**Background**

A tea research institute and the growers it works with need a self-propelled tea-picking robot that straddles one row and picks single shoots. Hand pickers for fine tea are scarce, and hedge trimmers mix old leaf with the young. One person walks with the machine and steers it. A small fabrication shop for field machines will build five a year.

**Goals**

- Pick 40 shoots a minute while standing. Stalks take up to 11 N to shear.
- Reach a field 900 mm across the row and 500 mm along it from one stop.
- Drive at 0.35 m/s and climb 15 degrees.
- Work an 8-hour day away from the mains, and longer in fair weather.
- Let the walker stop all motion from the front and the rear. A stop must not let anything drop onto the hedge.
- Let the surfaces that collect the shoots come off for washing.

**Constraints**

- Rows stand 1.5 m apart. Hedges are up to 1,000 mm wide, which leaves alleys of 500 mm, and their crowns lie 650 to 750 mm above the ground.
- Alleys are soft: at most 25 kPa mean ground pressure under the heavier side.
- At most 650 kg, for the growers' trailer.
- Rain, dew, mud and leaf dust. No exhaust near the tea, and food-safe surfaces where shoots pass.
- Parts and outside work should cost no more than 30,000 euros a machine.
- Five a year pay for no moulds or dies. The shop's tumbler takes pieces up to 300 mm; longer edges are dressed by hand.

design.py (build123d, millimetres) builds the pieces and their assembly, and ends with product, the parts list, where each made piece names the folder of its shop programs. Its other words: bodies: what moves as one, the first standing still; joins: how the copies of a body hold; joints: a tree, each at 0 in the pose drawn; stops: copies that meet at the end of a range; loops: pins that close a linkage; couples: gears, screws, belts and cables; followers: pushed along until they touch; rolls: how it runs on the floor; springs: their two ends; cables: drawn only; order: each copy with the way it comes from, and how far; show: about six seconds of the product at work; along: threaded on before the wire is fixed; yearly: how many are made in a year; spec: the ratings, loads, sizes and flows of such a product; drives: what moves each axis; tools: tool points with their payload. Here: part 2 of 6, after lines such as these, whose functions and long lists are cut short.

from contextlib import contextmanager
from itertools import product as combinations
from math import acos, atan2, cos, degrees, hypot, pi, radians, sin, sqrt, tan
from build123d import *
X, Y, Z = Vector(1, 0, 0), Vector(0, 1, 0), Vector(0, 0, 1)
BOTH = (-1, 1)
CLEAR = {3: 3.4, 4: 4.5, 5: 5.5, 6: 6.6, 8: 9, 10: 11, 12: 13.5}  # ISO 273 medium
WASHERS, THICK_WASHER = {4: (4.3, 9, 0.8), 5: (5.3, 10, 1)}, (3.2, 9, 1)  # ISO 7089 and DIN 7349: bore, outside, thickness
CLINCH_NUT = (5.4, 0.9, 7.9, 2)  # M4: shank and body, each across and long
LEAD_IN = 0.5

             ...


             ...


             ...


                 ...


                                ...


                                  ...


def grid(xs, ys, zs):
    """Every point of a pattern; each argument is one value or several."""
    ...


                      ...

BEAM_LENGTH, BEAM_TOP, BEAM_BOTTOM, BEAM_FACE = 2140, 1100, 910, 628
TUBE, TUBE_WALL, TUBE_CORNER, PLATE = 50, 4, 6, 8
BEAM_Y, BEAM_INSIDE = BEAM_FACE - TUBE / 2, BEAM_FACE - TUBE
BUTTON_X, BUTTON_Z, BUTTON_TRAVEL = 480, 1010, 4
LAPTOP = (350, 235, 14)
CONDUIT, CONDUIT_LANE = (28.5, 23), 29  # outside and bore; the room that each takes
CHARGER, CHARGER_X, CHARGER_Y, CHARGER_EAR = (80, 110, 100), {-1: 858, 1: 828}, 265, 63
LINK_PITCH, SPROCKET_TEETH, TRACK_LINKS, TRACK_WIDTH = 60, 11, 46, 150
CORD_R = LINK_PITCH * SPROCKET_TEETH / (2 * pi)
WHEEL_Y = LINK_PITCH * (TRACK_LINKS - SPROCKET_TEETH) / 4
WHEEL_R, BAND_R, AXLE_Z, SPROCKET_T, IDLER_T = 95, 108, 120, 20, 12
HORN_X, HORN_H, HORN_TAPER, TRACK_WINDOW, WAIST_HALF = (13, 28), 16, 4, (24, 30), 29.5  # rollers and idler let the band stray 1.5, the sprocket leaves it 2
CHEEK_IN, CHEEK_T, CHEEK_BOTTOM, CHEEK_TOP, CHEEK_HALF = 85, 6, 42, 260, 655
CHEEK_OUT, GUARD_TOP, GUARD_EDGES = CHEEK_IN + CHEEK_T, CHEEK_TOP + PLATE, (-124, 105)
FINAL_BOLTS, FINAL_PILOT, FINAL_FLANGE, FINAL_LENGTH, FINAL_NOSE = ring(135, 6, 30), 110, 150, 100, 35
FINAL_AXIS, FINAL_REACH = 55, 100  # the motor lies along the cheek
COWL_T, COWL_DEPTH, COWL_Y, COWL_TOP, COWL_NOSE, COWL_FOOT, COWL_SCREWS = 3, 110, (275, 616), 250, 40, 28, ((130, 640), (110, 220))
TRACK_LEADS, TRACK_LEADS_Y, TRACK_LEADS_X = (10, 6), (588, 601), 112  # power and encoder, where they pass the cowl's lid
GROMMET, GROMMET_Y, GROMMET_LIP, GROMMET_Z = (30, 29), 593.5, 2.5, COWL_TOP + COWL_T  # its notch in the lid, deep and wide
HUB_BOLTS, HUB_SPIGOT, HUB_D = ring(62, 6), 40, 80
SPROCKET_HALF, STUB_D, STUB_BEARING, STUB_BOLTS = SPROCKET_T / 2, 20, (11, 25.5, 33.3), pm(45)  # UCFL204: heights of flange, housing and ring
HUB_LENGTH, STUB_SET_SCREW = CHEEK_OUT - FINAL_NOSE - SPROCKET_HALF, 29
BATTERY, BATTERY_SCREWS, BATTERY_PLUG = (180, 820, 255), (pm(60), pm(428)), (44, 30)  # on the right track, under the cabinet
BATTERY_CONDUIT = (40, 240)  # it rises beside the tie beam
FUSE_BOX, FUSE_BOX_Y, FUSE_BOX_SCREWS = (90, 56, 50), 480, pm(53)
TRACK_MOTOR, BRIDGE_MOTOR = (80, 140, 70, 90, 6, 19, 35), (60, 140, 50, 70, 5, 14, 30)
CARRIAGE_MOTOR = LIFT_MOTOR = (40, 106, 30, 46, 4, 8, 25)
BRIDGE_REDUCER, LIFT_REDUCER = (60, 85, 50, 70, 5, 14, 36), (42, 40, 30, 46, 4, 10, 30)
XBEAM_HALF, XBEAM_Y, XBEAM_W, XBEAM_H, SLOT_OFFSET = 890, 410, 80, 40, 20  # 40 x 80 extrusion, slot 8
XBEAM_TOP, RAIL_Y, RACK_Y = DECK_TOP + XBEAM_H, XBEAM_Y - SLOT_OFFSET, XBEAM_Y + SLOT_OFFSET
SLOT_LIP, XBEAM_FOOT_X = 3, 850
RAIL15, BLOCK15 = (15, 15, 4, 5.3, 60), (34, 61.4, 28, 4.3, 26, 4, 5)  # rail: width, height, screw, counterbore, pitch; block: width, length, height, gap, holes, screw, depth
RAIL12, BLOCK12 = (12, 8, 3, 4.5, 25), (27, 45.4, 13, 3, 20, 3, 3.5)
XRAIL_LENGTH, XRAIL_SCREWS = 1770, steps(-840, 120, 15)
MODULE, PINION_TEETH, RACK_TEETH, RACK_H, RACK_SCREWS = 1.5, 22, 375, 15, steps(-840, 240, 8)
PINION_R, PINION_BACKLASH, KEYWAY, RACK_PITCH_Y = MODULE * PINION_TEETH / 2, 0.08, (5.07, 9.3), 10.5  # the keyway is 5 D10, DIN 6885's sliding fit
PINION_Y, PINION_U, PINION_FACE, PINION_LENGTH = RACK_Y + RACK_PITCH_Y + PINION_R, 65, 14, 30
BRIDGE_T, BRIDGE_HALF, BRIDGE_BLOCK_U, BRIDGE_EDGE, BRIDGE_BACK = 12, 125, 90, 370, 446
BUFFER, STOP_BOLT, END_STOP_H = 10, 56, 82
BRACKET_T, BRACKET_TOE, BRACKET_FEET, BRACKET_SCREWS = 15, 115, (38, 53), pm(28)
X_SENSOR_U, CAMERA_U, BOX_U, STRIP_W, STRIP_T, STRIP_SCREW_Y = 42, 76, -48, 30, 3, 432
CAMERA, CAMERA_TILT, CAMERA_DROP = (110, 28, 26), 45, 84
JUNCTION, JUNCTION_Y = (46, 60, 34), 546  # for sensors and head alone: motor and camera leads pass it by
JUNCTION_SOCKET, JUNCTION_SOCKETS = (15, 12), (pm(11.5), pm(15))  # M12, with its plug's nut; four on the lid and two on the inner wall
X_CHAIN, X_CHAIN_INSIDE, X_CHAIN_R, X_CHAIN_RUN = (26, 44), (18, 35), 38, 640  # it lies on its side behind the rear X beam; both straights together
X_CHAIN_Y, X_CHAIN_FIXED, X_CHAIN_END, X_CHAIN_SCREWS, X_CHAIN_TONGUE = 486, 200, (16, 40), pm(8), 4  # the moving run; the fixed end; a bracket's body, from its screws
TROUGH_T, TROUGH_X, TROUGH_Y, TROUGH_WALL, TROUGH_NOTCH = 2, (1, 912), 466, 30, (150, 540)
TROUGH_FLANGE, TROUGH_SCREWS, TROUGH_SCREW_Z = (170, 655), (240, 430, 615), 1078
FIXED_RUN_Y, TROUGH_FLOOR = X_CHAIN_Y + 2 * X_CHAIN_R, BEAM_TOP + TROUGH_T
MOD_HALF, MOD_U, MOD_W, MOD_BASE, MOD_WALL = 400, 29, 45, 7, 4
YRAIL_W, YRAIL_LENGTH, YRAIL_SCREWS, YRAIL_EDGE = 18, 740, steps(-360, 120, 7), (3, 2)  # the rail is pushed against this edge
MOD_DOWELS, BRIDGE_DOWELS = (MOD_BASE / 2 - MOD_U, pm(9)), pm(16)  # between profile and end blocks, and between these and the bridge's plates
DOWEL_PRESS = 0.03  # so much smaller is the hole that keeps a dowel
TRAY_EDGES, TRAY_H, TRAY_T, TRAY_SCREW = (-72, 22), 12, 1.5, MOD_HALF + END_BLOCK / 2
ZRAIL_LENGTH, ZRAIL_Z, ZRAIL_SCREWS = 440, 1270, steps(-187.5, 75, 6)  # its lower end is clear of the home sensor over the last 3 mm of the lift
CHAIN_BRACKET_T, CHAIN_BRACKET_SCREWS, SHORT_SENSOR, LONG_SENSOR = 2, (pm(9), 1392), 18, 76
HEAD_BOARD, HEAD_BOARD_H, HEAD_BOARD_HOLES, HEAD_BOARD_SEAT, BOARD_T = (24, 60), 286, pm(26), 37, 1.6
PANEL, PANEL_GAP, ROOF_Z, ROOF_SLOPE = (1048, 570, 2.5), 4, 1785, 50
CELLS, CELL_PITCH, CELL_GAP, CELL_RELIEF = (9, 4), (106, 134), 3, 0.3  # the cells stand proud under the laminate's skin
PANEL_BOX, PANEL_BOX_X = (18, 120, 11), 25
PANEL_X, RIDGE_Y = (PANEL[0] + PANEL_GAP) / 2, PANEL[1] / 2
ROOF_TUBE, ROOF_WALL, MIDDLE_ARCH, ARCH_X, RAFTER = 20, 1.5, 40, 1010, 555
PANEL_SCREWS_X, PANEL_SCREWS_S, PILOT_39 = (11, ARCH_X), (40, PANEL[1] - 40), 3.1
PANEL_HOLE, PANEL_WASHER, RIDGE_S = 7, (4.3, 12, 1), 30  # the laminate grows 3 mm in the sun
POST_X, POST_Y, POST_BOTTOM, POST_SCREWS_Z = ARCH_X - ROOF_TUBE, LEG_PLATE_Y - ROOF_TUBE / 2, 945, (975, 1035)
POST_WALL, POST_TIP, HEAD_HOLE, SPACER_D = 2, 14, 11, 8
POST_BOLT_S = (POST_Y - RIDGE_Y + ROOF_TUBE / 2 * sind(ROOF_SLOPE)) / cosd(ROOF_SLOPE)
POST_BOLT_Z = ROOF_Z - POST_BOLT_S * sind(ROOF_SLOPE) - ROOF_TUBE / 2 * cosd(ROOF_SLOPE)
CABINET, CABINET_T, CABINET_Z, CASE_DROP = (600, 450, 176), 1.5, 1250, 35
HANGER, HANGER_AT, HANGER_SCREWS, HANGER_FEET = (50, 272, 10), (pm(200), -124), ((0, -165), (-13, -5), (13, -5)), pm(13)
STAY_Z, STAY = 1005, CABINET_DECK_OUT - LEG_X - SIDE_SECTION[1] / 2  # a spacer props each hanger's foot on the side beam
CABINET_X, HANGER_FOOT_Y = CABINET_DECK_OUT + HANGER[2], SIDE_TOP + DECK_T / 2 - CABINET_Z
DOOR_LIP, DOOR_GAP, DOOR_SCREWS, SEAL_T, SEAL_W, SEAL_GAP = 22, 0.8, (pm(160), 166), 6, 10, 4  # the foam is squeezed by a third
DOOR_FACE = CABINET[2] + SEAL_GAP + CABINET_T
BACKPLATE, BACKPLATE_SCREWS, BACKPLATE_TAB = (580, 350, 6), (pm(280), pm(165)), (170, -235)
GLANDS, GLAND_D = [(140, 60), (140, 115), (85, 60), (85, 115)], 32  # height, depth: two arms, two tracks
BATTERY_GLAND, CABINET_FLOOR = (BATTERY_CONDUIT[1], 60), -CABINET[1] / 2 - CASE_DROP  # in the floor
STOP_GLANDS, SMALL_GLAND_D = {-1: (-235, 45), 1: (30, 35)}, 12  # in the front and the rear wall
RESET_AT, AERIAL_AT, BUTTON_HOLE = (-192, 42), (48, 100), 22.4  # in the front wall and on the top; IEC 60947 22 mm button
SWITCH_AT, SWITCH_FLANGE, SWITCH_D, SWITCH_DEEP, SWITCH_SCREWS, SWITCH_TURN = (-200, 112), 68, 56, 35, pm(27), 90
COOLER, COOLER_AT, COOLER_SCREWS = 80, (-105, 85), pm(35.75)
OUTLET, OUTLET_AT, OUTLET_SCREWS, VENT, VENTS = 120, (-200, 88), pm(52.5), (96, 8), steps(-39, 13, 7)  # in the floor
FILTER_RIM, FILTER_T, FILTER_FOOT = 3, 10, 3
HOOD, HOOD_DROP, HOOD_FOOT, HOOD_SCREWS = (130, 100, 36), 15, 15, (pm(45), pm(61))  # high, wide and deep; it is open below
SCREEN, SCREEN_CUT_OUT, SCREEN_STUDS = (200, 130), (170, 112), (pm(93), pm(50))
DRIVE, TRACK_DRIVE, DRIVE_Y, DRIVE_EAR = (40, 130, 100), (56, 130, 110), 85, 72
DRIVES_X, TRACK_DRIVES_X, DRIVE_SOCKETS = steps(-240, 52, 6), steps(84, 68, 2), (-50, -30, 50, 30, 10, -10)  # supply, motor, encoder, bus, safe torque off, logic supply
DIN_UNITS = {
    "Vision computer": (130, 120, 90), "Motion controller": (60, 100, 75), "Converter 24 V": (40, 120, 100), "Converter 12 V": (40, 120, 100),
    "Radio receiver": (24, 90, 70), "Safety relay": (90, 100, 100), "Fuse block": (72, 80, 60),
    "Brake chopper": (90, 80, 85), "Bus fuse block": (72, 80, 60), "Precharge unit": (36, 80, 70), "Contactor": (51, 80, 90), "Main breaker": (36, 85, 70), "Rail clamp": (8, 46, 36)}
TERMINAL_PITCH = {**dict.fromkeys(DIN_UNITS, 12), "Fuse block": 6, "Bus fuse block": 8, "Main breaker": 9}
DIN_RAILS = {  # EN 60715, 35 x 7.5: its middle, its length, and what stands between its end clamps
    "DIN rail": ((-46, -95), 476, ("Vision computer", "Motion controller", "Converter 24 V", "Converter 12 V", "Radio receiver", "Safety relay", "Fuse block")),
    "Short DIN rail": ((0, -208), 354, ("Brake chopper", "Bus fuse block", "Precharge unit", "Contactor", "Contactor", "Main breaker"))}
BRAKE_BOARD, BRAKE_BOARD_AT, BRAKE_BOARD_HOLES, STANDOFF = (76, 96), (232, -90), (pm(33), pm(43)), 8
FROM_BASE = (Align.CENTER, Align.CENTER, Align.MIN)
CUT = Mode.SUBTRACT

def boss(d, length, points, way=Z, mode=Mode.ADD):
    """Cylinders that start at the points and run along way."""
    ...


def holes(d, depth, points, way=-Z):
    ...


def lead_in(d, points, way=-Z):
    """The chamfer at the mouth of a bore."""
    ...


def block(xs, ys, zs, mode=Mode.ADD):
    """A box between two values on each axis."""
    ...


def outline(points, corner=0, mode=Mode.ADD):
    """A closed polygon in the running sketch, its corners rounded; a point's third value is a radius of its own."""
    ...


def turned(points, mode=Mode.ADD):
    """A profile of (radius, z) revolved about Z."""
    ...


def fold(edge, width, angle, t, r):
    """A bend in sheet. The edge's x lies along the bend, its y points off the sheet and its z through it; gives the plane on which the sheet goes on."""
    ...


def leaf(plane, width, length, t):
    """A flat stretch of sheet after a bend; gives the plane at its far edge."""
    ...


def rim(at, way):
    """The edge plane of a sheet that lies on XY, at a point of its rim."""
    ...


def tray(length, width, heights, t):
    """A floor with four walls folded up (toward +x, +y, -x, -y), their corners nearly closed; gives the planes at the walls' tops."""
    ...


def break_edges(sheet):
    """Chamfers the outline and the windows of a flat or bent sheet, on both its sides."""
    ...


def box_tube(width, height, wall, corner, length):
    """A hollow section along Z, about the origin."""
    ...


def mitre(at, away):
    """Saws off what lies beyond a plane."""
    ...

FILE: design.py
def make_sprocket():
    with BuildPart() as sprocket:
        with BuildSketch():
            Circle(WHEEL_R)
            with PolarLocations(0, SPROCKET_TEETH):
                outline([(WHEEL_R - 8, -15), (BAND_R - 1, -7), (BAND_R - 1, 7), (WHEEL_R - 8, 15)], 3)
            Circle(HUB_SPIGOT / 2 + 0.15, mode=CUT)
        extrude(amount=SPROCKET_T / 2, both=True)
        holes(CLEAR[8], SPROCKET_T, level(HUB_BOLTS, SPROCKET_T / 2))
    return sprocket.part


def make_sprocket_hub():
    """z = 0 on the sprocket; the stub reaches through to a bearing on the inner cheek."""
    spigot, stub, r, c = HUB_SPIGOT / 2 - 0.02, STUB_D / 2 - 0.005, HUB_D / 2, LEAD_IN
    shoulder, end = 4 - SPROCKET_HALF - CHEEK_IN, -SPROCKET_HALF - CHEEK_OUT - 35
    with BuildPart() as hub:
        turned([(0, end), (stub - 1, end), (stub, end + 1), (stub, shoulder - 2), (stub + 2, shoulder), (spigot - 1, shoulder), (spigot, shoulder + 1), (spigot, 0),
                (r - c, 0), (r, c), (r, HUB_LENGTH - c), (r - c, HUB_LENGTH), (spigot, HUB_LENGTH), (spigot, HUB_LENGTH + 3), (spigot - 1, HUB_LENGTH + 4), (0, HUB_LENGTH + 4)])
        holes(CLEAR[8], HUB_LENGTH, level(HUB_BOLTS, HUB_LENGTH))
    return hub.part


def make_flange_bearing():
    flange, high, _ = STUB_BEARING
    with BuildPart() as housing:
        with BuildSketch():
            outline([(-72, 0, 11.5), (0, -33, 30), (72, 0, 11.5), (0, 33, 30)])
        extrude(amount=flange)
        boss(60, high, [(0, 0, 0)])
        holes(29.66, high, [(0, 0, high)])
        holes(12, flange, grid(STUB_BOLTS, 0, flange))
    return housing.part


def make_flange_bearing_ring():
    with BuildPart() as race:
        boss(29.6, 31, [(0, 0, STUB_BEARING[2])], -Z)
        holes(STUB_D, 31, [(0, 0, STUB_BEARING[2])])
        holes(6, STUB_D, [(0, 0, STUB_SET_SCREW)], X)
    return race.part


def track_station(run):
    """A plane on the track's inner face, so far along the cords from the top of the sprocket; its z points outward."""
    bend, straight = pi * CORD_R, 2 * WHEEL_Y
    side, run = (1, run) if run < bend + straight else (-1, run - bend - straight)
    turn = min(run, bend) / CORD_R
    out = Vector(0, sin(turn), cos(turn)) * side
    return Plane(Y * side * (WHEEL_Y - max(run - bend, 0)) + out * WHEEL_R, x_dir=X, z_dir=out)


def make_rubber_track():
    cores = [track_station(run) for run in steps(LINK_PITCH / 2, LINK_PITCH, TRACK_LINKS)]
    with BuildPart() as track:
        with BuildSketch(Plane.YZ):
            SlotCenterToCenter(2 * WHEEL_Y, 2 * BAND_R)
            SlotCenterToCenter(2 * WHEEL_Y, 2 * WHEEL_R, mode=CUT)
        extrude(amount=TRACK_WIDTH / 2, both=True)
        with Locations(*cores):
            with Locations((0, 0, 10)):
                Box(TRACK_WIDTH - 4, 22, AXLE_Z - WHEEL_R - 10, align=FROM_BASE)  # grousers
        with BuildSketch(*[Plane(core.origin, x_dir=X, z_dir=core.y_dir) for core in cores]):
            for near, far in (HORN_X, [-x for x in reversed(HORN_X)]):
                outline([(near, -2), (near, 0), (near + HORN_TAPER, HORN_H), (far - HORN_TAPER, HORN_H), (far, 0), (far, -2)])  # guide horns
        extrude(amount=10, both=True)
        with Locations(*[track_station(run) for run in steps(0, LINK_PITCH, TRACK_LINKS)]):
            Box(*TRACK_WINDOW, 40, mode=CUT)  # the sprocket's teeth enter here and push on the cores' necks
    return track.part


def make_left_cowl(broken=True):
    """Shuts in gearbox, motor and plugs: a slanted nose turns stems aside, the skid is tucked under the cheek and the lid under the guard. Its wall lies on XY; x is the robot's Y, and y the height."""
    t, (front, rear) = COWL_T, COWL_Y
    low = CHEEK_BOTTOM - 0.5 + t
    high, half, reach = COWL_TOP - low, (rear - front) / 2, COWL_DEPTH + CHEEK_T - 2 * t
    with BuildPart() as sheet:
        block(COWL_Y, (low, COWL_TOP), (0, t))
        for end, way, angle in ((front, -X, COWL_NOSE), (rear, X, 90)):
            slant = (COWL_DEPTH - t - 3 * t * (1 - cosd(angle))) / sind(angle)
            wall = leaf(fold(rim((end, low + high / 2, 0), way), high, angle, t, t), high, slant, t)
            leaf(fold(wall, high, -angle, t, t), high, COWL_FOOT, t)
        with BuildSketch(fold(rim((front + half, low, 0), -Y), 2 * half, 90, t, t)):
            outline([(-half, 0), (half, 0), (half + reach / tand(COWL_NOSE), reach, 3), (-half, reach, 3)])
        extrude(amount=t)
        lid = COWL_DEPTH - 2 * t - 0.5
        with BuildSketch(fold(rim((front + half, COWL_TOP, 0), Y), 2 * half, 90, t, t)):
            outline([(half, 0), (-half, 0), (-half - lid / tand(COWL_NOSE), lid, 3), (half, lid)])
            with Locations((GROMMET_Y - front - half, COWL_DEPTH - 2 * t)):
                Rectangle(GROMMET[1], 2 * GROMMET[0], mode=CUT)
        extrude(amount=t)
        holes(CLEAR[6], t, grid(*COWL_SCREWS, COWL_DEPTH))
        if broken:
            break_edges(sheet)
    return sheet.part


def make_right_cowl(broken=True):
    with BuildPart() as sheet:
        add(mirror(make_left_cowl(broken), Plane.YZ, mode=Mode.PRIVATE))
    return sheet.part


def make_cowl_grommet():
    """Slides into the lid's notch, which the cheek, at x = 0, closes. z = 0 under the lid; the left one is turned over."""
    (deep, wide), lip = GROMMET, GROMMET_LIP
    with BuildPart() as grommet:
        block((0, deep), pm(wide / 2), (0, COWL_T))
        for z in (-lip, COWL_T):
            block((0, deep + lip), pm(wide / 2 + lip), (z, z + lip))
        for d, y in zip(TRACK_LEADS, TRACK_LEADS_Y):
            holes(d, COWL_T + 2 * lip, [(TRACK_LEADS_X - CHEEK_OUT, y - GROMMET_Y, -lip)], Z)
    return grommet.part


FINAL_MOTOR_BOLTS = [Vector(FINAL_REACH, a, FINAL_AXIS + b) for a, b in ring(TRACK_MOTOR[3], 4, 45)]


def make_final_drive():
    """The output lies along Z, and the motor's seat faces +x."""
    half, seat, r = TRACK_MOTOR[0] / 2, [(FINAL_REACH, 0, FINAL_AXIS)], FINAL_FLANGE / 2
    with BuildPart() as case:
        turned([(34, -15), (FINAL_PILOT / 2 - 1, -15), (FINAL_PILOT / 2, -14), (FINAL_PILOT / 2, 0), (r, 0), (r, 10), (57, 10), (57, FINAL_LENGTH - 4), (53, FINAL_LENGTH), (0, FINAL_LENGTH), (0, 42), (42, 42), (42, 0), (34, 0)])
        boss(52, FINAL_REACH - 45, seat, -X)
        block((FINAL_REACH - 22, FINAL_REACH), pm(half), (FINAL_AXIS - half, FINAL_AXIS + half))
        holes(CLEAR[6], 10, level(FINAL_BOLTS, 10))
        holes(TRACK_MOTOR[2], 3, seat, -X)
        holes(40, FINAL_REACH - 35, seat, -X)
        holes(6, 15, FINAL_MOTOR_BOLTS, -X)
    return case.part


def make_final_drive_output():
    with BuildPart() as output:
        turned([(0, 6 - FINAL_NOSE), (HUB_SPIGOT / 2, 6 - FINAL_NOSE), (HUB_SPIGOT / 2, -FINAL_NOSE), (HUB_D / 2, -FINAL_NOSE), (HUB_D / 2, -15.1), (33.97, -15.1), (33.97, 0.1), (41, 0.1), (41, 40), (19.97, 40), (19.97, 41.5), (0, 41.5)])
        holes(8, 19, level(HUB_BOLTS, -FINAL_NOSE), Z)
    return output.part


def make_final_drive_input():
    return input_hub(TRACK_MOTOR, FINAL_REACH, 41.5, 40)


def make_battery():
    wide, long, high = BATTERY
    with BuildPart() as battery:
        with BuildSketch():
            RectangleRounded(wide, long, 8)
        extrude(amount=high)
        fillet(battery.edges().group_by(Axis.Z)[-1], 4)
        block(pm(wide / 2 - 12), pm(BATTERY_SCREWS[1][1] + 14), (0, 4))
        block(pm(16), (long / 2, long / 2 + 16), (high - 66, high - 34))  # charging socket
        boss(*BATTERY_PLUG, [(*BATTERY_CONDUIT, high)])  # power socket, with the plug on which the conduit ends
        holes(CLEAR[8], 4, grid(*BATTERY_SCREWS, 4))
    return battery.part


def make_charger_fuse_box():
    with BuildPart() as box:
        with BuildSketch():
            RectangleRounded(*FUSE_BOX[:2], 5)
        extrude(amount=FUSE_BOX[2])
        block(pm(FUSE_BOX_SCREWS[1] + 7), pm(10), (0, 4))
        holes(CLEAR[5], 4, grid(FUSE_BOX_SCREWS, 0, 4))
    return box.part


# ======== Servo motors and reducers: each stands on z = 0, its shaft toward -z
def flange_bolts(unit):
    return ring(unit[3], 4, 45)


def motor_case(unit):
    flange, length, pilot, _, screw, shaft, _ = unit
    with BuildPart() as case:
        with BuildSketch():
            RectangleRounded(flange, flange, flange / 12)
        extrude(amount=length * 0.76)
        with BuildSketch(Plane.XY.offset(length * 0.76)):
            RectangleRounded(flange - 3, flange - 3, flange / 5)  # encoder cap
        extrude(amount=length * 0.24)
        with BuildSketch(Plane.XY.offset(length * 0.45)):
            Rectangle(flange + 2, flange + 2)
            Rectangle(flange - 1.2, flange - 1.2, mode=CUT)  # seam between stator and brake
        extrude(amount=1, mode=CUT)
        boss(pilot - 0.04, 2.5, [(0, 0, 0)], -Z)
        for z in (0.58, 0.88):
            block(pm(8), (flange / 2 - 3, flange / 2 + 10), (length * z - 8, length * z + 8))  # keyed power and encoder sockets
        holes(2 * screw + 1.5, length, level(flange_bolts(unit), screw + 1), Z)
        holes(CLEAR[screw], screw + 1, level(flange_bolts(unit), 0), Z)
        holes(shaft + 0.06, length * 0.9, [(0, 0, -2.5)], Z)
        holes(flange / 2 + 1, length * 0.45 + 0.2, [(0, 0, 11.9)], Z)
    return case.part


def motor_rotor(unit):
    flange, length, *_, shaft, reach = unit
    with BuildPart() as rotor:
        boss(shaft, reach + length * 0.85, [(0, 0, -reach)])
        chamfer(rotor.edges().sort_by(Axis.Z)[0], LEAD_IN)
        boss(flange / 2, length * 0.45, [(0, 0, 12)])
    return rotor.part


def make_track_motor(): return motor_case(TRACK_MOTOR)
def make_track_rotor(): return motor_rotor(TRACK_MOTOR)
def make_bridge_motor(): return motor_case(BRIDGE_MOTOR)
def make_bridge_rotor(): return motor_rotor(BRIDGE_MOTOR)
def make_carriage_motor(): return motor_case(CARRIAGE_MOTOR)
def make_carriage_rotor(): return motor_rotor(CARRIAGE_MOTOR)
def make_lift_motor(): return motor_case(LIFT_MOTOR)
def make_lift_rotor(): return motor_rotor(LIFT_MOTOR)


def motor_seat(motor, top, room):
    """The pilot, the tapped holes and the room for the input hub in a reducer's back."""
    holes(motor[2], 3, [(0, 0, top)])
    holes(room, motor[6] + 4, [(0, 0, top)])
    holes(motor[4], 2.5 * motor[4], level(flange_bolts(motor), top))


def input_hub(motor, top, bottom, room):
    """The sun shaft with its clamp hub."""
    with BuildPart() as hub:
        boss(room - 0.06, top - 4 - bottom, [(0, 0, bottom)])
        holes(motor[5], motor[6] - 3, [(0, 0, top - 4)])
        block((0, room), pm(0.5), (top - 16, top), CUT)
    return hub.part


def reducer_case(unit, motor):
    flange, length, pilot, _, screw, shaft, _ = unit
    with BuildPart() as case:
        with BuildSketch(Plane.XY, Plane.XY.offset(length - 3 * screw)):
            RectangleRounded(flange, flange, 3)
        extrude(amount=3 * screw)
        boss(flange - 1, length, [(0, 0, 0)])
        boss(pilot - 0.04, 3, [(0, 0, 0)], -Z)
        holes(screw, 2.5 * screw, level(flange_bolts(unit), 0), Z)
        holes(shaft + 0.06, 6, [(0, 0, -3)], Z)
        holes(flange * 0.6, length - 3, [(0, 0, 3)], Z)
        motor_seat(motor, length, flange * 0.6)
    return case.part


def reducer_output(unit, motor):
    """The planet carrier with its shaft."""
    flange, length, *_, shaft, reach = unit
    boss(shaft, reach + 4, [(0, 0, -reach)])
    boss(flange * 0.6 - 0.06, length - motor[6] - 7.6, [(0, 0, 3.1)])


def make_bridge_reducer(): return reducer_case(BRIDGE_REDUCER, BRIDGE_MOTOR)
def make_lift_reducer(): return reducer_case(LIFT_REDUCER, LIFT_MOTOR)
def make_bridge_reducer_input(): return input_hub(BRIDGE_MOTOR, BRIDGE_REDUCER[1], BRIDGE_REDUCER[1] - BRIDGE_MOTOR[6] - 4, BRIDGE_REDUCER[0] * 0.6)
def make_lift_reducer_input(): return input_hub(LIFT_MOTOR, LIFT_REDUCER[1], LIFT_REDUCER[1] - LIFT_MOTOR[6] - 4, LIFT_REDUCER[0] * 0.6)


def make_bridge_reducer_output():
    with BuildPart() as output:
        reducer_output(BRIDGE_REDUCER, BRIDGE_MOTOR)
        block((5, 9), pm(2.48), (2 - BRIDGE_REDUCER[6], -10))  # key, DIN 6885 5 x 5
    return output.part


def make_lift_reducer_output():
    with BuildPart() as output:
        reducer_output(LIFT_REDUCER, LIFT_MOTOR)
        block((4, 6), pm(5), (-LIFT_REDUCER[6], -8), CUT)  # flat for the set screw
    return output.part


# ======== Roof: tubes lie along their own Z, with +y toward the panels
def rafter(width):
    """Its mitred end is at z = 0 on the panel side."""
    box_tube(width, ROOF_TUBE, ROOF_WALL, 0, 2 * RAFTER)
    mitre((0, ROOF_TUBE / 2, 0), (0, -sind(ROOF_SLOPE / 2), -cosd(ROOF_SLOPE / 2)))


def roof_tie(width):
    box_tube(width, ROOF_TUBE, ROOF_WALL, 0, 2 * RIDGE_Y)
    for s in BOTH:
        mitre((0, ROOF_TUBE / 2, s * RIDGE_Y), (0, -sind(ROOF_SLOPE / 2), s * cosd(ROOF_SLOPE / 2)))


def make_rafter():
    with BuildPart() as tube:
        rafter(ROOF_TUBE)
        holes(PILOT_39, ROOF_WALL, grid(0, ROOF_TUBE / 2, PANEL_SCREWS_S), -Y)
        holes(SPACER_D + 0.2, ROOF_TUBE, [(ROOF_TUBE / 2, 0, POST_BOLT_S)], -X)
    return tube.part


def make_middle_rafter():
    with BuildPart() as tube:
        rafter(MIDDLE_ARCH)
        holes(PILOT_39, ROOF_WALL, grid(pm(PANEL_SCREWS_X[0]), ROOF_TUBE / 2, PANEL_SCREWS_S), -Y)
    return tube.part


def make_roof_tie():
    with BuildPart() as tube:
        roof_tie(ROOF_TUBE)
        holes(PILOT_39, ROOF_WALL, grid(0, ROOF_TUBE / 2, [s - RIDGE_Y for s in PANEL_SCREWS_S]), -Y)
    return tube.part


def make_middle_tie():
    with BuildPart() as tube:
        roof_tie(MIDDLE_ARCH)
        holes(PILOT_39, ROOF_WALL, grid(pm(PANEL_SCREWS_X[0]), ROOF_TUBE / 2, [s - RIDGE_Y for s in PANEL_SCREWS_S]), -Y)
    return tube.part


def make_purlin():
    with BuildPart() as tube:
        box_tube(ROOF_TUBE, ROOF_TUBE, ROOF_WALL, 0, ARCH_X - (ROOF_TUBE + MIDDLE_ARCH) / 2)
        holes(PILOT_39, ROOF_WALL, [(0, -ROOF_TUBE / 2, 0)], Y)  # vents the weld, and takes a cable tie mount
    return tube.part


def make_roof_post():
    """z = 0 at the rafter's bolt; the roof falls toward +y."""
    long = POST_BOLT_Z - POST_BOTTOM
    with BuildPart() as post:
        box_tube(ROOF_TUBE, ROOF_TUBE, POST_WALL, 0, 2 * long)
        mitre((0, 0, POST_TIP), (0, sind(ROOF_SLOPE), cosd(ROOF_SLOPE)))
        holes(SPACER_D + 0.2, ROOF_TUBE, [(ROOF_TUBE / 2, 0, 0)], -X)
        holes(CLEAR[6], ROOF_TUBE, grid(0, ROOF_TUBE / 2, [z - POST_BOLT_Z for z in POST_SCREWS_Z]), -Y)
        holes(HEAD_HOLE, POST_WALL, grid(0, -ROOF_TUBE / 2, [z - POST_BOLT_Z for z in POST_SCREWS_Z]), Y)  # the heads pass the inner wall
    return post.part


def make_spacer():  # keeps the bolt from crushing post and rafter
    return tube_ring(WASHERS[5][0], SPACER_D, 2 * ROOF_TUBE)


def make_panel_washer():
    return tube_ring(*PANEL_WASHER)


def make_solar_panel():
    """A thin laminate with the junction box at the end toward -x."""
    with BuildPart() as panel:
        with BuildSketch():
            RectangleRounded(*PANEL[:2], 5)
        extrude(amount=PANEL[2])
        with BuildSketch(Plane.XY.offset(PANEL[2])):
            with GridLocations(*CELL_PITCH, *CELLS):
                Rectangle(*(pitch - CELL_GAP for pitch in CELL_PITCH))
        extrude(amount=CELL_RELIEF)
        with BuildSketch(Plane.XY.offset(PANEL[2])):
            with Locations((PANEL_BOX_X - PANEL_X, 0)):
                RectangleRounded(*PANEL_BOX[:2], 3)
        extrude(amount=PANEL_BOX[2])
        holes(PANEL_HOLE, 4, grid([x - PANEL_X for x in PANEL_SCREWS_X], [s - RIDGE_Y for s in PANEL_SCREWS_S], 0), Z)
    return panel.part


# ======== Cabinet
HANGER_HOLES = [Vector(x + k, y) for x in HANGER_AT[0] for k, y in HANGER_SCREWS]
HOOD_HOLES = [(COOLER_AT[0] - HOOD_DROP + y, COOLER_AT[1] + z) for y in HOOD_SCREWS[0] for z in HOOD_SCREWS[1]]
OUTLET_HOLES = [(OUTLET_AT[0] + x, OUTLET_AT[1] + z) for x in OUTLET_SCREWS for z in OUTLET_SCREWS]


def make_cabinet(broken=True):
    """Its corner seams are filled with sealant after coating"""
    long, high, deep = CABINET
    t = CABINET_T
    wall = lambda s, points: [(s * long / 2, y + CASE_DROP, z) for y, z in points]
    around = lambda at, offsets: [(at[0] + a, at[1] + b) for a in offsets for b in offsets]
    with BuildPart() as cabinet:
        tray(long, high, [deep] * 4, t)
        holes(CLEAR[5], t, [p + Y * CASE_DROP for p in grid(*BACKPLATE_SCREWS, 0) + HANGER_HOLES], Z)
        holes(CLEAR[6], t, grid([x + k for x in HANGER_AT[0] for k in HANGER_FEET], HANGER_FOOT_Y + CASE_DROP, 0) + grid(HANGER_AT[0], STAY_Z - CABINET_Z + CASE_DROP, 0), Z)
        for s in BOTH:
            holes(CLINCH_NUT[0], t, grid(s * long / 2, *DOOR_SCREWS), X * -s)
            holes(SMALL_GLAND_D + 0.4, t, wall(s, [STOP_GLANDS[s]]), X * -s)
        holes(GLAND_D + 0.4, t, wall(1, GLANDS), -X)
        holes(CLEAR[4], t, wall(1, around(COOLER_AT, COOLER_SCREWS)), -X)
        holes(CLINCH_NUT[0], t, wall(1, HOOD_HOLES), -X)
        holes(CLINCH_NUT[0], t, [(x, -high / 2, z) for x, z in OUTLET_HOLES], Y)
        holes(GLAND_D + 0.4, t, [(BATTERY_GLAND[0], -high / 2, BATTERY_GLAND[1])], Y)
        holes(BUTTON_HOLE, t, wall(-1, [RESET_AT]), X)
        holes(SMALL_GLAND_D + 0.4, t, [(AERIAL_AT[0], high / 2, AERIAL_AT[1])], -Y)
        holes(SWITCH_D + 1, t, wall(-1, [SWITCH_AT]), X)
        holes(CLEAR[4], t, wall(-1, around(SWITCH_AT, SWITCH_SCREWS)), X)
        with BuildSketch(Plane.YZ.offset(long / 2)):
            for y in steps(-30, 10, 7):
                with Locations((COOLER_AT[0] + CASE_DROP + y, COOLER_AT[1])):
                    SlotOverall(2 * round(sqrt((COOLER / 2 - 3) ** 2 - y ** 2)), 7, rotation=90)  # finger guard over the fan
        extrude(amount=-t, mode=CUT)
        with BuildSketch(Plane.XZ.offset(high / 2)):
            with Locations(*[(OUTLET_AT[0] + x, OUTLET_AT[1]) for x in VENTS]):
                SlotOverall(*VENT, rotation=90)  # the air leaves through the floor
        extrude(amount=-t, mode=CUT)
        if broken:
            break_edges(cabinet)
    return cabinet.part


def make_cooler_hood():
    """Keeps rain off the inlet, which draws from below; a bead of sealant closes its top against the cabinet. Its face lies on XY, with +x up."""
    (high, wide, deep), t = HOOD, CABINET_T
    with BuildPart() as hood:
        block((-high / 2, high / 2 - 2 * t), pm(wide / 2 - 2 * t), (0, t))
        leaf(fold(rim((high / 2 - 2 * t, 0, 0), X), wide - 4 * t, 90, t, t), wide - 4 * t, deep - 2 * t, t)
        for way in (Y, -Y):
            side = leaf(fold(rim(way * (wide / 2 - 2 * t) - X * t, way), high - 2 * t, 90, t, t), high - 2 * t, deep - 4 * t, t)
            leaf(fold(side, high - 2 * t, -90, t, t), high - 2 * t, HOOD_FOOT, t)
        holes(CLEAR[4], t, grid(*HOOD_SCREWS, deep))
    return hood.part


def air_filter(size, screws):
    """The frame and grille of a fan filter; the mat and the mesh behind the grille are left out"""
    with BuildPart() as frame:
        with BuildSketch():
            RectangleRounded(size + 2 * FILTER_RIM, size + 2 * FILTER_RIM, 5)
            with GridLocations(0, 4, 1, (size - 24) // 4):
                Rectangle(size - 8, 2, mode=CUT)
        extrude(amount=FILTER_T)
        holes(CLEAR[4], FILTER_FOOT, grid(screws, screws, 0), Z)
        holes(9, FILTER_T, grid(screws, screws, FILTER_FOOT), Z)
    return frame.part


def make_inlet_filter(): return air_filter(COOLER, COOLER_SCREWS)
def make_outlet_filter(): return air_filter(OUTLET, OUTLET_SCREWS)


def make_cabinet_hanger():
    with BuildPart() as bar:
        with BuildSketch():
            RectangleRounded(*HANGER[:2], 3)
        extrude(amount=HANGER[2])
        holes(CLEAR[5], HANGER[2], [(x, y - HANGER_AT[1], 0) for x, y in HANGER_SCREWS], Z)
        holes(CLEAR[6], HANGER[2], grid(HANGER_FEET, HANGER_FOOT_Y - HANGER_AT[1], 0) + grid(0, STAY_Z - CABINET_Z - HANGER_AT[1], 0), Z)
    return bar.part


def make_cabinet_stay():
    with BuildPart() as stay:
        with BuildSketch():
            RegularPolygon(5, 6, major_radius=False)
        extrude(amount=STAY)
        boss(6, 10, [(0, 0, 0)], -Z)
        holes(6, 18, [(0, 0, STAY)])
    return stay.part


def make_aerial():
    with BuildPart() as puck:
        turned([(0, -9), (SMALL_GLAND_D / 2, -9), (SMALL_GLAND_D / 2, 0), (25, 0), (24, 12), (19, 16), (0, 16)])
    return puck.part


def make_reset_button():
    with BuildPart() as button:
        turned([(0, -18), (11, -18), (11, 0), (14, 0), (13, 2), (0, 2)])
    return button.part


def make_cabinet_door(broken=True):
    long, high = (size + 2 * (CABINET_T + DOOR_GAP) for size in CABINET[:2])
    with BuildPart() as door:
        tray(long, high, [DOOR_LIP + CABINET_T] * 4, CABINET_T)
        with BuildSketch():
            RectangleRounded(*SCREEN_CUT_OUT, 2)
        extrude(amount=CABINET_T, mode=CUT)
        holes(CLEAR[4], CABINET_T, grid(*SCREEN_STUDS, 0), Z)
        holes(CLEAR[4], long, grid(long / 2, DOOR_SCREWS[0], DOOR_FACE - DOOR_SCREWS[1]), -X)
        if broken:
            break_edges(door)
    return door.part


def make_door_shim():  # the door's lip is screwed against it
    with BuildPart() as shim:
        with BuildSketch():
            RectangleRounded(2 * DOOR_SCREWS[0][1] + 20, 12, 2)
        extrude(amount=DOOR_GAP)
        holes(CLEAR[4], DOOR_GAP, grid(DOOR_SCREWS[0], 0, 0), Z)
    return shim.part


def make_door_seal():
    with BuildPart() as seal:
        with BuildSketch():
            RectangleRounded(*CABINET[:2], 1)
            RectangleRounded(*(size - 2 * SEAL_W for size in CABINET[:2]), 3, mode=CUT)
        extrude(amount=SEAL_T)
    return seal.part


def sector(outside, low, high, angle, mode=Mode.ADD):
    with BuildSketch(Plane.XZ) as profile:
        outline([(5, low), (outside, low), (outside, high), (5, high)])
    revolve(profile.sketch, Axis.Z, angle, mode=mode)


def make_main_switch():
    with BuildPart() as case:
        with BuildSketch():
            RectangleRounded(SWITCH_FLANGE, SWITCH_FLANGE, 7)
        extrude(amount=6)
        boss(SWITCH_D, SWITCH_DEEP, [(0, 0, 0)], -Z)
        boss(8, 12, grid(0, pm(14), -SWITCH_DEEP), -Z)  # M8 studs
        holes(CLEAR[4], 6, grid(SWITCH_SCREWS, SWITCH_SCREWS, 0), Z)
        holes(12.1, 22, [(0, 0, 6)])
        sector(16, -12.1, -3.9, SWITCH_TURN + 45, CUT)
    return case.part


def make_main_switch_knob():
    with BuildPart() as knob:
        turned([(0, -14), (6, -14), (6, 6.1), (22, 6.1), (22, 11), (20, 13), (0, 13)])
        block(pm(5), pm(19), (13, 30))
        sector(15.5, -12, -4, 45)
    return knob.part


def make_backplate():
    with BuildPart() as plate:
        with BuildSketch():
            half = [(BACKPLATE[0] / 2, BACKPLATE[1] / 2), (BACKPLATE[0] / 2, -BACKPLATE[1] / 2), (BACKPLATE_TAB[0], -BACKPLATE[1] / 2), BACKPLATE_TAB]
            outline([*half, *[(-x, y) for x, y in reversed(half)]], 4)
        extrude(amount=BACKPLATE[2])
        top = BACKPLATE[2]
        holes(5, top, grid(*BACKPLATE_SCREWS, 0) + HANGER_HOLES, Z)
        holes(4, top, grid(DRIVES_X + TRACK_DRIVES_X, [DRIVE_Y + k for k in pm(DRIVE_EAR)], top))
        holes(4, top, [Vector(x + k, y, top) for (x, y), length, _ in DIN_RAILS.values() for k in din_screws(length)])
        holes(3, top, [p + Vector(BRAKE_BOARD_AT) for p in grid(*BRAKE_BOARD_HOLES, top)])
    return plate.part


def drive_case(size):
    wide, high, deep = size
    with BuildPart() as drive:
        block(pm(wide / 2), pm(high / 2), (0, deep))
        block(pm(wide / 2), pm(DRIVE_EAR + 6), (0, 2.5))
        for z in steps(12, 10, 5):
            block((-wide / 2, 10 - wide / 2), pm(high / 2), (z, z + 6), CUT)  # heat sink
        for y in DRIVE_SOCKETS:
            block(pm(9), (y - 9, y + 9), (deep, deep + 10))
        holes(CLEAR[4], 2.5, grid(0, pm(DRIVE_EAR), 0), Z)
    return drive.part


def make_servo_drive(): return drive_case(DRIVE)
def make_track_drive(): return drive_case(TRACK_DRIVE)


def din_screws(length):
    return (38 - length / 2, 0, length / 2 - 38)


def make_din_rail(name):
    length = DIN_RAILS[name][1]
    with BuildPart() as rail:
        with BuildSketch(Plane.YZ):
            half = [(13.5, 0), (13.5, 6.5), (17.5, 6.5), (17.5, 7.5), (12.5, 7.5), (12.5, 1)]
            outline([*half, *[(-y, z) for y, z in reversed(half)]])
        extrude(amount=length / 2, both=True)
        holes(CLEAR[4], 1, grid(din_screws(length), 0, 0), Z)
    return rail.part


def terminals_x(name):
    wide, pitch = DIN_UNITS[name][0], TERMINAL_PITCH[name]
    return steps((pitch - wide) / 2, pitch, wide // pitch)


def make_din_unit(name):
    """A case whose spring foot grips the rail, with a row of terminals above and below."""
    wide, high, deep = DIN_UNITS[name]
    with BuildPart() as unit:
        block(pm(wide / 2), pm(high / 2), (4, deep))
        block(pm(wide / 2), pm(15), (4, 7.5), CUT)
        block(pm(wide / 2), pm(17.5), (6.5, 7.5), CUT)
        for s in BOTH:
            block(pm(wide / 2), (s * (high / 2 - 16), s * high / 2), (deep - 18, deep), CUT)
            holes(4, 6, grid(terminals_x(name), s * (high / 2 - 8), deep - 18))
    return unit.part


def make_rail_clamp():
    wide, high, deep = DIN_UNITS["Rail clamp"]
    with BuildPart() as clamp:
        block(pm(wide / 2), pm(high / 2), (4, deep))
        block(pm(wide / 2), pm(15), (4, 7.5), CUT)
        block(pm(wide / 2), pm(17.5), (6.5, 7.5), CUT)
        holes(5, 8, [(0, 0, deep)])
    return clamp.part


def make_brake_board():
    with BuildPart() as board:
        with BuildSketch():
            RectangleRounded(*BRAKE_BOARD, 2)
        extrude(amount=BOARD_T)
        holes(3.2, BOARD_T, grid(*BRAKE_BOARD_HOLES, 0), Z)
    return board.part


def make_standoff():
    with BuildPart() as standoff:
        with BuildSketch():
            RegularPolygon(2.75, 6, major_radius=False)
        extrude(amount=STANDOFF)
        boss(3, 4, [(0, 0, 0)], -Z)
        holes(3, 6, [(0, 0, STANDOFF)])
    return standoff.part


def gland_body(thread, across, high, bore):
    r = across / 2
    with BuildPart() as gland:
        with BuildSketch():
            RegularPolygon(r, 6, major_radius=False)
        extrude(amount=5)
        turned([(0, -9), (thread / 2, -9), (thread / 2, 5), (r - 0.2, 7), (r - 0.2, high - 6), (0.78 * r, high), (0, high)])
        holes(bore, high + 9, [(0, 0, high)])
    return gland.part


def make_gland(): return gland_body(GLAND_D, 36, 26, 20.2)
def make_small_gland(): return gland_body(SMALL_GLAND_D, 15, 20, 5.1)


def make_conduit_gland():
    with BuildPart() as gland:
        add(gland_body(GLAND_D, 41, 32, CONDUIT[1] + 2))
        holes(CONDUIT[0] + 0.2, 27, [(0, 0, 32)])
    return gland.part

def lock_nut(thread, across, high):
    with BuildPart() as nut:
        with BuildSketch():
            RegularPolygon(across / 2, 6, major_radius=False)
            Circle(thread / 2, mode=CUT)
        extrude(amount=high)
    return nut.part


def make_gland_nut(): return lock_nut(GLAND_D, 38, 5)
def make_small_gland_nut(): return lock_nut(SMALL_GLAND_D, 17, 5)
def make_button_nut(): return lock_nut(22, 28, 6)


def make_cooler():
    with BuildPart() as fan:
        with BuildSketch():
            RectangleRounded(COOLER, COOLER, 4)
            Circle(COOLER / 2 - 3, mode=CUT)
            for angle in (0, 60, 120):
                Rectangle(COOLER - 4, 5, rotation=angle)
            Circle(16)
        extrude(amount=25)
        holes(4, 25, grid(COOLER_SCREWS, COOLER_SCREWS, 25))
    return fan.part


def make_touch_panel():
    with BuildPart() as panel:
        with BuildSketch():
            RectangleRounded(*SCREEN, 5)
        extrude(amount=6)
        block(pm(77), pm(44), (5, 6), CUT)
        with BuildSketch():
            RectangleRounded(*(size - 1 for size in SCREEN_CUT_OUT), 3)
        extrude(amount=-30)
        boss(4, 8, grid(*SCREEN_STUDS, 0), -Z)
    return panel.part


def make_charger():
    wide, long, high = CHARGER
    with BuildPart() as charger:
        with BuildSketch():
            RectangleRounded(wide, long, 3)
        extrude(amount=high)
        block(pm(15), pm(CHARGER_EAR + 7), (0, 3))
        holes(CLEAR[5], 3, grid(0, pm(CHARGER_EAR), 0), Z)
    return charger.part


def make_stop_button_base():
    with BuildPart() as base:
        with BuildSketch():
            RegularPolygon(36, 8, major_radius=False, rotation=22.5)
        extrude(amount=14)
        boss(30, 20, [(0, 0, 0)])
        boss(22, 40, [(0, 0, 0)], -Z)
        holes(12.1, 20, [(0, 0, 20)])
        holes(17, BUTTON_TRAVEL + 3, [(0, 0, 0)])
    return base.part


def make_stop_button():
    with BuildPart() as button:
        turned([(0, -3), (8, -3), (8, 0), (6, 0), (6, 25), (20, 25), (20, 32), (16, 36), (0, 38)])
    return button.part


def make_laptop():
    with BuildPart() as laptop:
        with BuildSketch():
            RectangleRounded(*LAPTOP[:2], 8)
        extrude(amount=LAPTOP[2])
        fillet(laptop.edges().group_by(Axis.Z)[-1], 3)
    return laptop.part


# ======== X axis: long pieces lie along their own X
def t_slot(at, inward):
    """The outline of a slot 8 that opens at a point of the extrusion's rim."""
    half = [(4, 0), (4, SLOT_LIP), (8.5, SLOT_LIP), (8.5, 5), (4.5, 11)]
    return [(at[0] + a * inward[1] + b * inward[0], at[1] - a * inward[0] + b * inward[1]) for a, b in [*half, *[(-a, b) for a, b in reversed(half)]]]


def make_x_beam():
    w, h = XBEAM_W / 2, XBEAM_H / 2
    with BuildPart() as beam:
        with BuildSketch(Plane.YZ):
            RectangleRounded(XBEAM_W, XBEAM_H, 2)
            for s in BOTH:
                for at, inward in [((s * w, 0), (-s, 0))] + [((y, s * h), (0, -s)) for y in pm(SLOT_OFFSET)]:
                    outline(t_slot(at, inward), mode=CUT)
            RectangleRounded(17, XBEAM_H - 6, 2, mode=CUT)
            with GridLocations(XBEAM_W - 12, XBEAM_H - 12, 2, 2):
                RectangleRounded(6, 6, 1, mode=CUT)
            with GridLocations(2 * SLOT_OFFSET, 0, 2, 1):
                Circle(3.4, mode=CUT)
        extrude(amount=XBEAM_HALF, both=True)
        for s in BOTH:
            holes(8, 18, grid(s * XBEAM_HALF, pm(SLOT_OFFSET), 0), X * -s)
    return beam.part


def slot_bar(length, thread, places):
    """A nut for slot 8; z = 0 bears under the slot's lips."""
    with BuildPart() as bar:
        with BuildSketch(Plane.YZ):
            outline([(-8, 0), (-8, -2), (-5.3, -6), (5.3, -6), (8, -2), (8, 0)])
        extrude(amount=length / 2, both=True)
        holes(thread, 6, grid(places, 0, 0))
    return bar.part


def make_rail_strip(): return slot_bar(XRAIL_LENGTH, 4, XRAIL_SCREWS)
def make_slot_nut(): return slot_bar(20, 6, [0])


def rail_section(rail, grow=0):
    w, h = rail[0] / 2 + grow, rail[1]
    half = [(w, 0), (w, h * 0.5 + grow), (w - h / 8, h * 0.62 + grow), (w - h / 8, h * 0.7 - grow), (w, h * 0.82 - grow), (w, h + grow)]
    return [*half, *[(-y, z) for y, z in reversed(half)]]


def guide_rail(rail, length, screws):
    """Holes that take no screw get the maker's caps."""
    screws = [x for x in steps(screws[0] - rail[4], rail[4], length // rail[4] + 2) if abs(x) < length / 2 - 7]
    with BuildPart() as bar:
        with BuildSketch(Plane.YZ):
            outline(rail_section(rail))
        extrude(amount=length / 2, both=True)
        holes(CLEAR[rail[2]], rail[1], grid(screws, 0, rail[1]))
        holes({4: 7.5, 3: 6}[rail[2]], rail[3], grid(screws, 0, rail[1]))
    return bar.part


def guide_block(rail, size, nipple=False):
    """z = 0 is the rail's underside."""
    wide, long, high, gap, pattern, screw, depth = size
    with BuildPart() as car:
        block(pm(long * 0.33), pm(wide / 2), (gap, high))
        block(pm(long / 2), pm(wide / 2 - 0.5), (gap, high - 0.6))  # end caps with their seals
        if nipple:
            boss(5, 5, [(long / 2, 0, high - 6)], X)
        with BuildSketch(Plane.YZ):
            outline(rail_section(rail, 0.03))
        extrude(amount=long, both=True, mode=CUT)
        holes(screw, depth, grid(pm(pattern / 2), pm(pattern / 2), high))
    return car.part


def make_x_rail(): return guide_rail(RAIL15, XRAIL_LENGTH, XRAIL_SCREWS)
def make_y_rail(): return guide_rail(RAIL15, YRAIL_LENGTH, YRAIL_SCREWS)
def make_z_rail(): return guide_rail(RAIL12, ZRAIL_LENGTH, ZRAIL_SCREWS)
def make_block_15(): return guide_block(RAIL15, BLOCK15, nipple=True)
def make_block_12(): return guide_block(RAIL12, BLOCK12)


def make_rack():
    """Its screws lie on y = 0 and its teeth face -y; a gap lies at x = 0."""
    p, slope, thick = pi * MODULE, tand(20), pi * MODULE / 4 - 0.03
    tip, root, end = MODULE, 1.25 * MODULE, RACK_TEETH // 2 * pi * MODULE
    teeth = [(x + dx, -RACK_PITCH_Y + dy) for x in steps(p / 2 - end, p, RACK_TEETH // 2 * 2)
             for dx, dy in ((-thick - root * slope, root), (-thick + tip * slope, -tip), (thick - tip * slope, -tip), (thick + root * slope, root))]
    with BuildPart() as rack:
        with BuildSketch():
            outline([(-end, root - RACK_PITCH_Y), *teeth, (end, root - RACK_PITCH_Y), (end, 8), (-end, 8)])
        extrude(amount=RACK_H)
        holes(CLEAR[4], RACK_H, grid(RACK_SCREWS, 0, RACK_H))
        holes(7.5, RAIL15[3], grid(RACK_SCREWS, 0, RACK_H))
    return rack.part


def make_pinion():
    """A tooth points along +x, over the keyway."""
    base, tip, root = PINION_R * cosd(20), PINION_R + MODULE, PINION_R - 1.25 * MODULE
    roll = lambda r: tan(acos(base / r)) - acos(base / r)
    half = lambda r: (pi * MODULE / 2 - PINION_BACKLASH) / (2 * PINION_R) + roll(PINION_R) - roll(max(r, base))
    polar = lambda r, a: (r * cos(a), r * sin(a))
    radii = [base + (tip - base) * k / 3 for k in range(4)]
    with BuildPart() as pinion:
        with BuildSketch():
            with BuildLine():
                flanks = [[polar(r, s * half(r)) for r in radii] for s in BOTH]
                for s, flank in zip(BOTH, flanks):
                    Spline(*flank)
                    Line(polar(root - 1, s * half(base)), flank[0])
                ThreePointArc(flanks[0][-1], (tip, 0), flanks[1][-1])
                Line(polar(root - 1, -half(base)), polar(root - 1, half(base)))
            tooth = make_face(mode=Mode.PRIVATE)
            Circle(root)
            with PolarLocations(0, PINION_TEETH):
                add(tooth)
        extrude(amount=PINION_FACE)
        boss(28, PINION_LENGTH, [(0, 0, 0)])
        holes(BRIDGE_REDUCER[5], PINION_LENGTH, [(0, 0, PINION_LENGTH)])
        lead_in(BRIDGE_REDUCER[5], [(0, 0, PINION_LENGTH)])
        block((0, KEYWAY[1]), pm(KEYWAY[0] / 2), (0, PINION_LENGTH), CUT)  # keyway, DIN 6885; the set screw keeps the hub from working in its play
        holes(4, 8, [(0, 14, PINION_LENGTH - 8)], -Y)
    return pinion.part


def make_end_stop():
    with BuildPart() as plate:
        with BuildSketch(Plane.YZ):
            with Locations((0, (END_STOP_H - XBEAM_H) / 2)):
                RectangleRounded(XBEAM_W, END_STOP_H, 3)
        extrude(amount=PLATE / 2, both=True)
        holes(CLEAR[8], PLATE, grid(PLATE / 2, pm(SLOT_OFFSET), 0), -X)
    return plate.part


def buffer(d, length):
    with BuildPart() as stop:
        turned([(0, -8), (2.5, -8), (2.5, 0), (d / 2, 0), (d / 2, length - 1), (d / 2 - 1, length), (0, length)])
    return stop.part


def make_buffer(): return buffer(16, BUFFER)
def make_stop_bolt(): return buffer(10, STOP_BOLT)


def bridge_plate(corners, out):
    """y is measured from the rail; out is the way along it that leads away from the middle of the robot."""
    with BuildSketch() as sketch:
        outline(corners, 5)
    extrude(sketch.sketch, BRIDGE_T / 2, both=True)
    holes(CLEAR[4], BRIDGE_T, grid(pm(*(BRIDGE_BLOCK_U + k for k in pm(BLOCK15[4] / 2))), pm(BLOCK15[4] / 2), BRIDGE_T / 2))
    holes(6 - DOWEL_PRESS, BRIDGE_T, grid(BRIDGE_DOWELS, out * (TRAY_SCREW - RAIL_Y), BRIDGE_T / 2))  # the dowels keep the bridge square
    for s in BOTH:
        holes(5, 13, [(s * BRIDGE_HALF, 0, 0)], X * -s)


def make_front_plate():
    near, side, nose = RAIL_Y - BRIDGE_EDGE, RAIL_Y - 415, RAIL_Y - PINION_Y
    with BuildPart() as plate:
        bridge_plate([(-BRIDGE_HALF, near), (-BRIDGE_HALF, side), (-35, nose - 34), (PINION_U + 36, nose - 34), (BRIDGE_HALF, side), (BRIDGE_HALF, near)], -1)
        holes(CLEAR[5], BRIDGE_T, grid(pm(*BRACKET_FEET), 0, BRIDGE_T / 2) + [p + Vector(PINION_U, nose) for p in level(flange_bolts(BRIDGE_REDUCER), BRIDGE_T / 2)])
        holes(BRIDGE_REDUCER[2], BRIDGE_T, [(PINION_U, nose, BRIDGE_T / 2)])
        lead_in(BRIDGE_REDUCER[2], [(PINION_U, nose, BRIDGE_T / 2)])
    return plate.part


def make_rear_plate():
    near, far, top = BRIDGE_EDGE - RAIL_Y, BRIDGE_BACK - RAIL_Y, BRIDGE_T / 2
    with BuildPart() as plate:
        bridge_plate([(-BRIDGE_HALF, near), (BRIDGE_HALF, near), (BRIDGE_HALF, far), (-BRIDGE_HALF, far)], 1)
        holes(CLEAR[5], BRIDGE_T, grid([-u for u in BRACKET_FEET], 0, top))
        holes(4, BRIDGE_T, grid([u + k for u in (CAMERA_U, BOX_U) for k in pm(8)], STRIP_SCREW_Y - RAIL_Y, top))
        holes(8, BRIDGE_T, [(X_SENSOR_U, RACK_Y - RAIL_Y, top)])
    return plate.part


def make_bridge_bracket():
    with BuildPart() as bracket:
        with BuildSketch(Plane.XZ):
            outline([(-MOD_U, 0), (-MOD_U, 2 * MOD_W - 2), (-MOD_U - 18, 2 * MOD_W - 2), (-BRACKET_TOE, 10), (-BRACKET_TOE, 0)], 2)
            outline([(-MOD_U - 18, 22), (-MOD_U - 18, 70), (-89, 22)], 5.5, CUT)
        extrude(amount=BRACKET_T / 2, both=True)
        holes(5, 12, grid([-u for u in BRACKET_FEET], 0, 0), Z)
        holes(5, 13, grid(-MOD_U, 0, [MOD_W + w for w in BRACKET_SCREWS]), -X)
    return bracket.part


def strip_foot(reach):
    """The end of a strip that is screwed to the rear plate; y = 0 at its screws."""
    block(pm(STRIP_W / 2), (-8, reach), (0, STRIP_T))
    holes(CLEAR[4], STRIP_T, grid(pm(8), 0, 0), Z)
    return rim((0, reach, 0), Y)


def camera_seat():
    """The plane under the camera strip's sloping end, at its screws."""
    a, r = 90 - CAMERA_TILT, STRIP_T
    corner = Vector(0, 22 + r, -r - CAMERA_DROP) + Vector(0, 1, 0) * 2 * r
    along, out = Vector(0, sind(a), -cosd(a)), Vector(0, -cosd(a), -sind(a))
    return Plane(corner + out * 2 * r + along * 20, x_dir=X, z_dir=out)


def make_camera_strip():
    with BuildPart() as strip:
        down = leaf(fold(strip_foot(22), STRIP_W, -90, STRIP_T, STRIP_T), STRIP_W, CAMERA_DROP, STRIP_T)
        leaf(fold(down, STRIP_W, 90 - CAMERA_TILT, STRIP_T, STRIP_T), STRIP_W, 30, STRIP_T)
        seat = camera_seat()
        holes(CLEAR[4], STRIP_T, [seat.from_local_coords((x, 0, 0)) for x in pm(8)], -seat.z_dir)
    return strip.part


def make_camera():
    with BuildPart() as camera:
        with BuildSketch():
            SlotOverall(*CAMERA[:2])
        extrude(amount=CAMERA[2])
        holes(12, 1.5, grid((-38, -12, 38), 0, CAMERA[2]))  # two lenses and the projector
        holes(4, 8, grid(pm(8), 0, 0), Z)
    return camera.part


def make_box_strip():
    """Reaches back over the trough, with the chain's end below and the junction box on top."""
    ears = [JUNCTION_Y - STRIP_SCREW_Y + k for k in pm(JUNCTION[1] / 2 + 6)]
    with BuildPart() as strip:
        strip_foot(ears[1] + 8)
        holes(4, STRIP_T, grid(0, ears, 0) + grid(X_CHAIN_SCREWS, X_CHAIN_Y - STRIP_SCREW_Y, 0), Z)
    return strip.part


def make_right_trough(broken=True):
    """Half of the floor on which both X chains slide; x and y are the robot's. The conduits rise through its notch."""
    t, (near, far) = TROUGH_T, TROUGH_X
    front, rear, flange = TROUGH_Y + 2 * t, BEAM_INSIDE - 2 * t, TROUGH_FLANGE[1] - TROUGH_FLANGE[0]
    with BuildPart() as trough:
        with BuildSketch():
            outline([(near, front), (far, front), (far, rear, 5), (TROUGH_NOTCH[0], rear, 5), (*TROUGH_NOTCH, 10), (near, TROUGH_NOTCH[1])])
        extrude(amount=t)
        leaf(fold(rim(((near + far) / 2, front, 0), -Y), far - near, 90, t, t), far - near, TROUGH_WALL - 2 * t, t)
        leaf(fold(rim((sum(TROUGH_FLANGE) / 2, rear, 0), Y), flange, -90, t, t), flange, BEAM_TOP - TROUGH_SCREW_Z + 6, t)
        holes(CLEAR[4], t, grid(TROUGH_SCREWS, BEAM_INSIDE, TROUGH_SCREW_Z - BEAM_TOP), -Y)
        holes(CLEAR[4], t, grid([X_CHAIN_FIXED + x for x in X_CHAIN_SCREWS], FIXED_RUN_Y, 0), Z)
        if broken:
            break_edges(trough)
    return trough.part


def make_left_trough(broken=True):
    with BuildPart() as trough:
        add(mirror(make_right_trough(broken), Plane.YZ, mode=Mode.PRIVATE))
    return trough.part


def make_x_chain_end():
    """The chain leaves toward +x."""
    (wide, high), (bore, clear), mouth = X_CHAIN, X_CHAIN_INSIDE, X_CHAIN_END[0]
    with BuildPart() as end:
        block(X_CHAIN_END, pm(wide / 2), (0, high))
        block(X_CHAIN_END, pm(bore / 2), ((high - clear) / 2, (high + clear) / 2), CUT)
        block(pm(mouth), pm(wide / 2), (0, X_CHAIN_TONGUE))
        holes(CLEAR[4], X_CHAIN_TONGUE, grid(X_CHAIN_SCREWS, 0, 0), Z)
    return end.part


def make_junction_box():
    with BuildPart() as box:
        with BuildSketch():
            RectangleRounded(*JUNCTION[:2], 4)
        extrude(amount=JUNCTION[2])
        block(pm(8), pm(JUNCTION[1] / 2 + 11), (0, 3))
        boss(*JUNCTION_SOCKET, grid(*JUNCTION_SOCKETS, JUNCTION[2]))
        boss(*JUNCTION_SOCKET, grid(JUNCTION[0] / 2, JUNCTION_SOCKETS[1], JUNCTION[2] / 2), X)
        holes(CLEAR[4], 3, grid(0, pm(JUNCTION[1] / 2 + 6), 0), Z)
    return box.part


def sensor(length):
    with BuildPart() as probe:
        boss(8, length, [(0, 0, 0)])
    return probe.part


def make_long_sensor(): return sensor(LONG_SENSOR)
def make_short_sensor(): return sensor(SHORT_SENSOR)
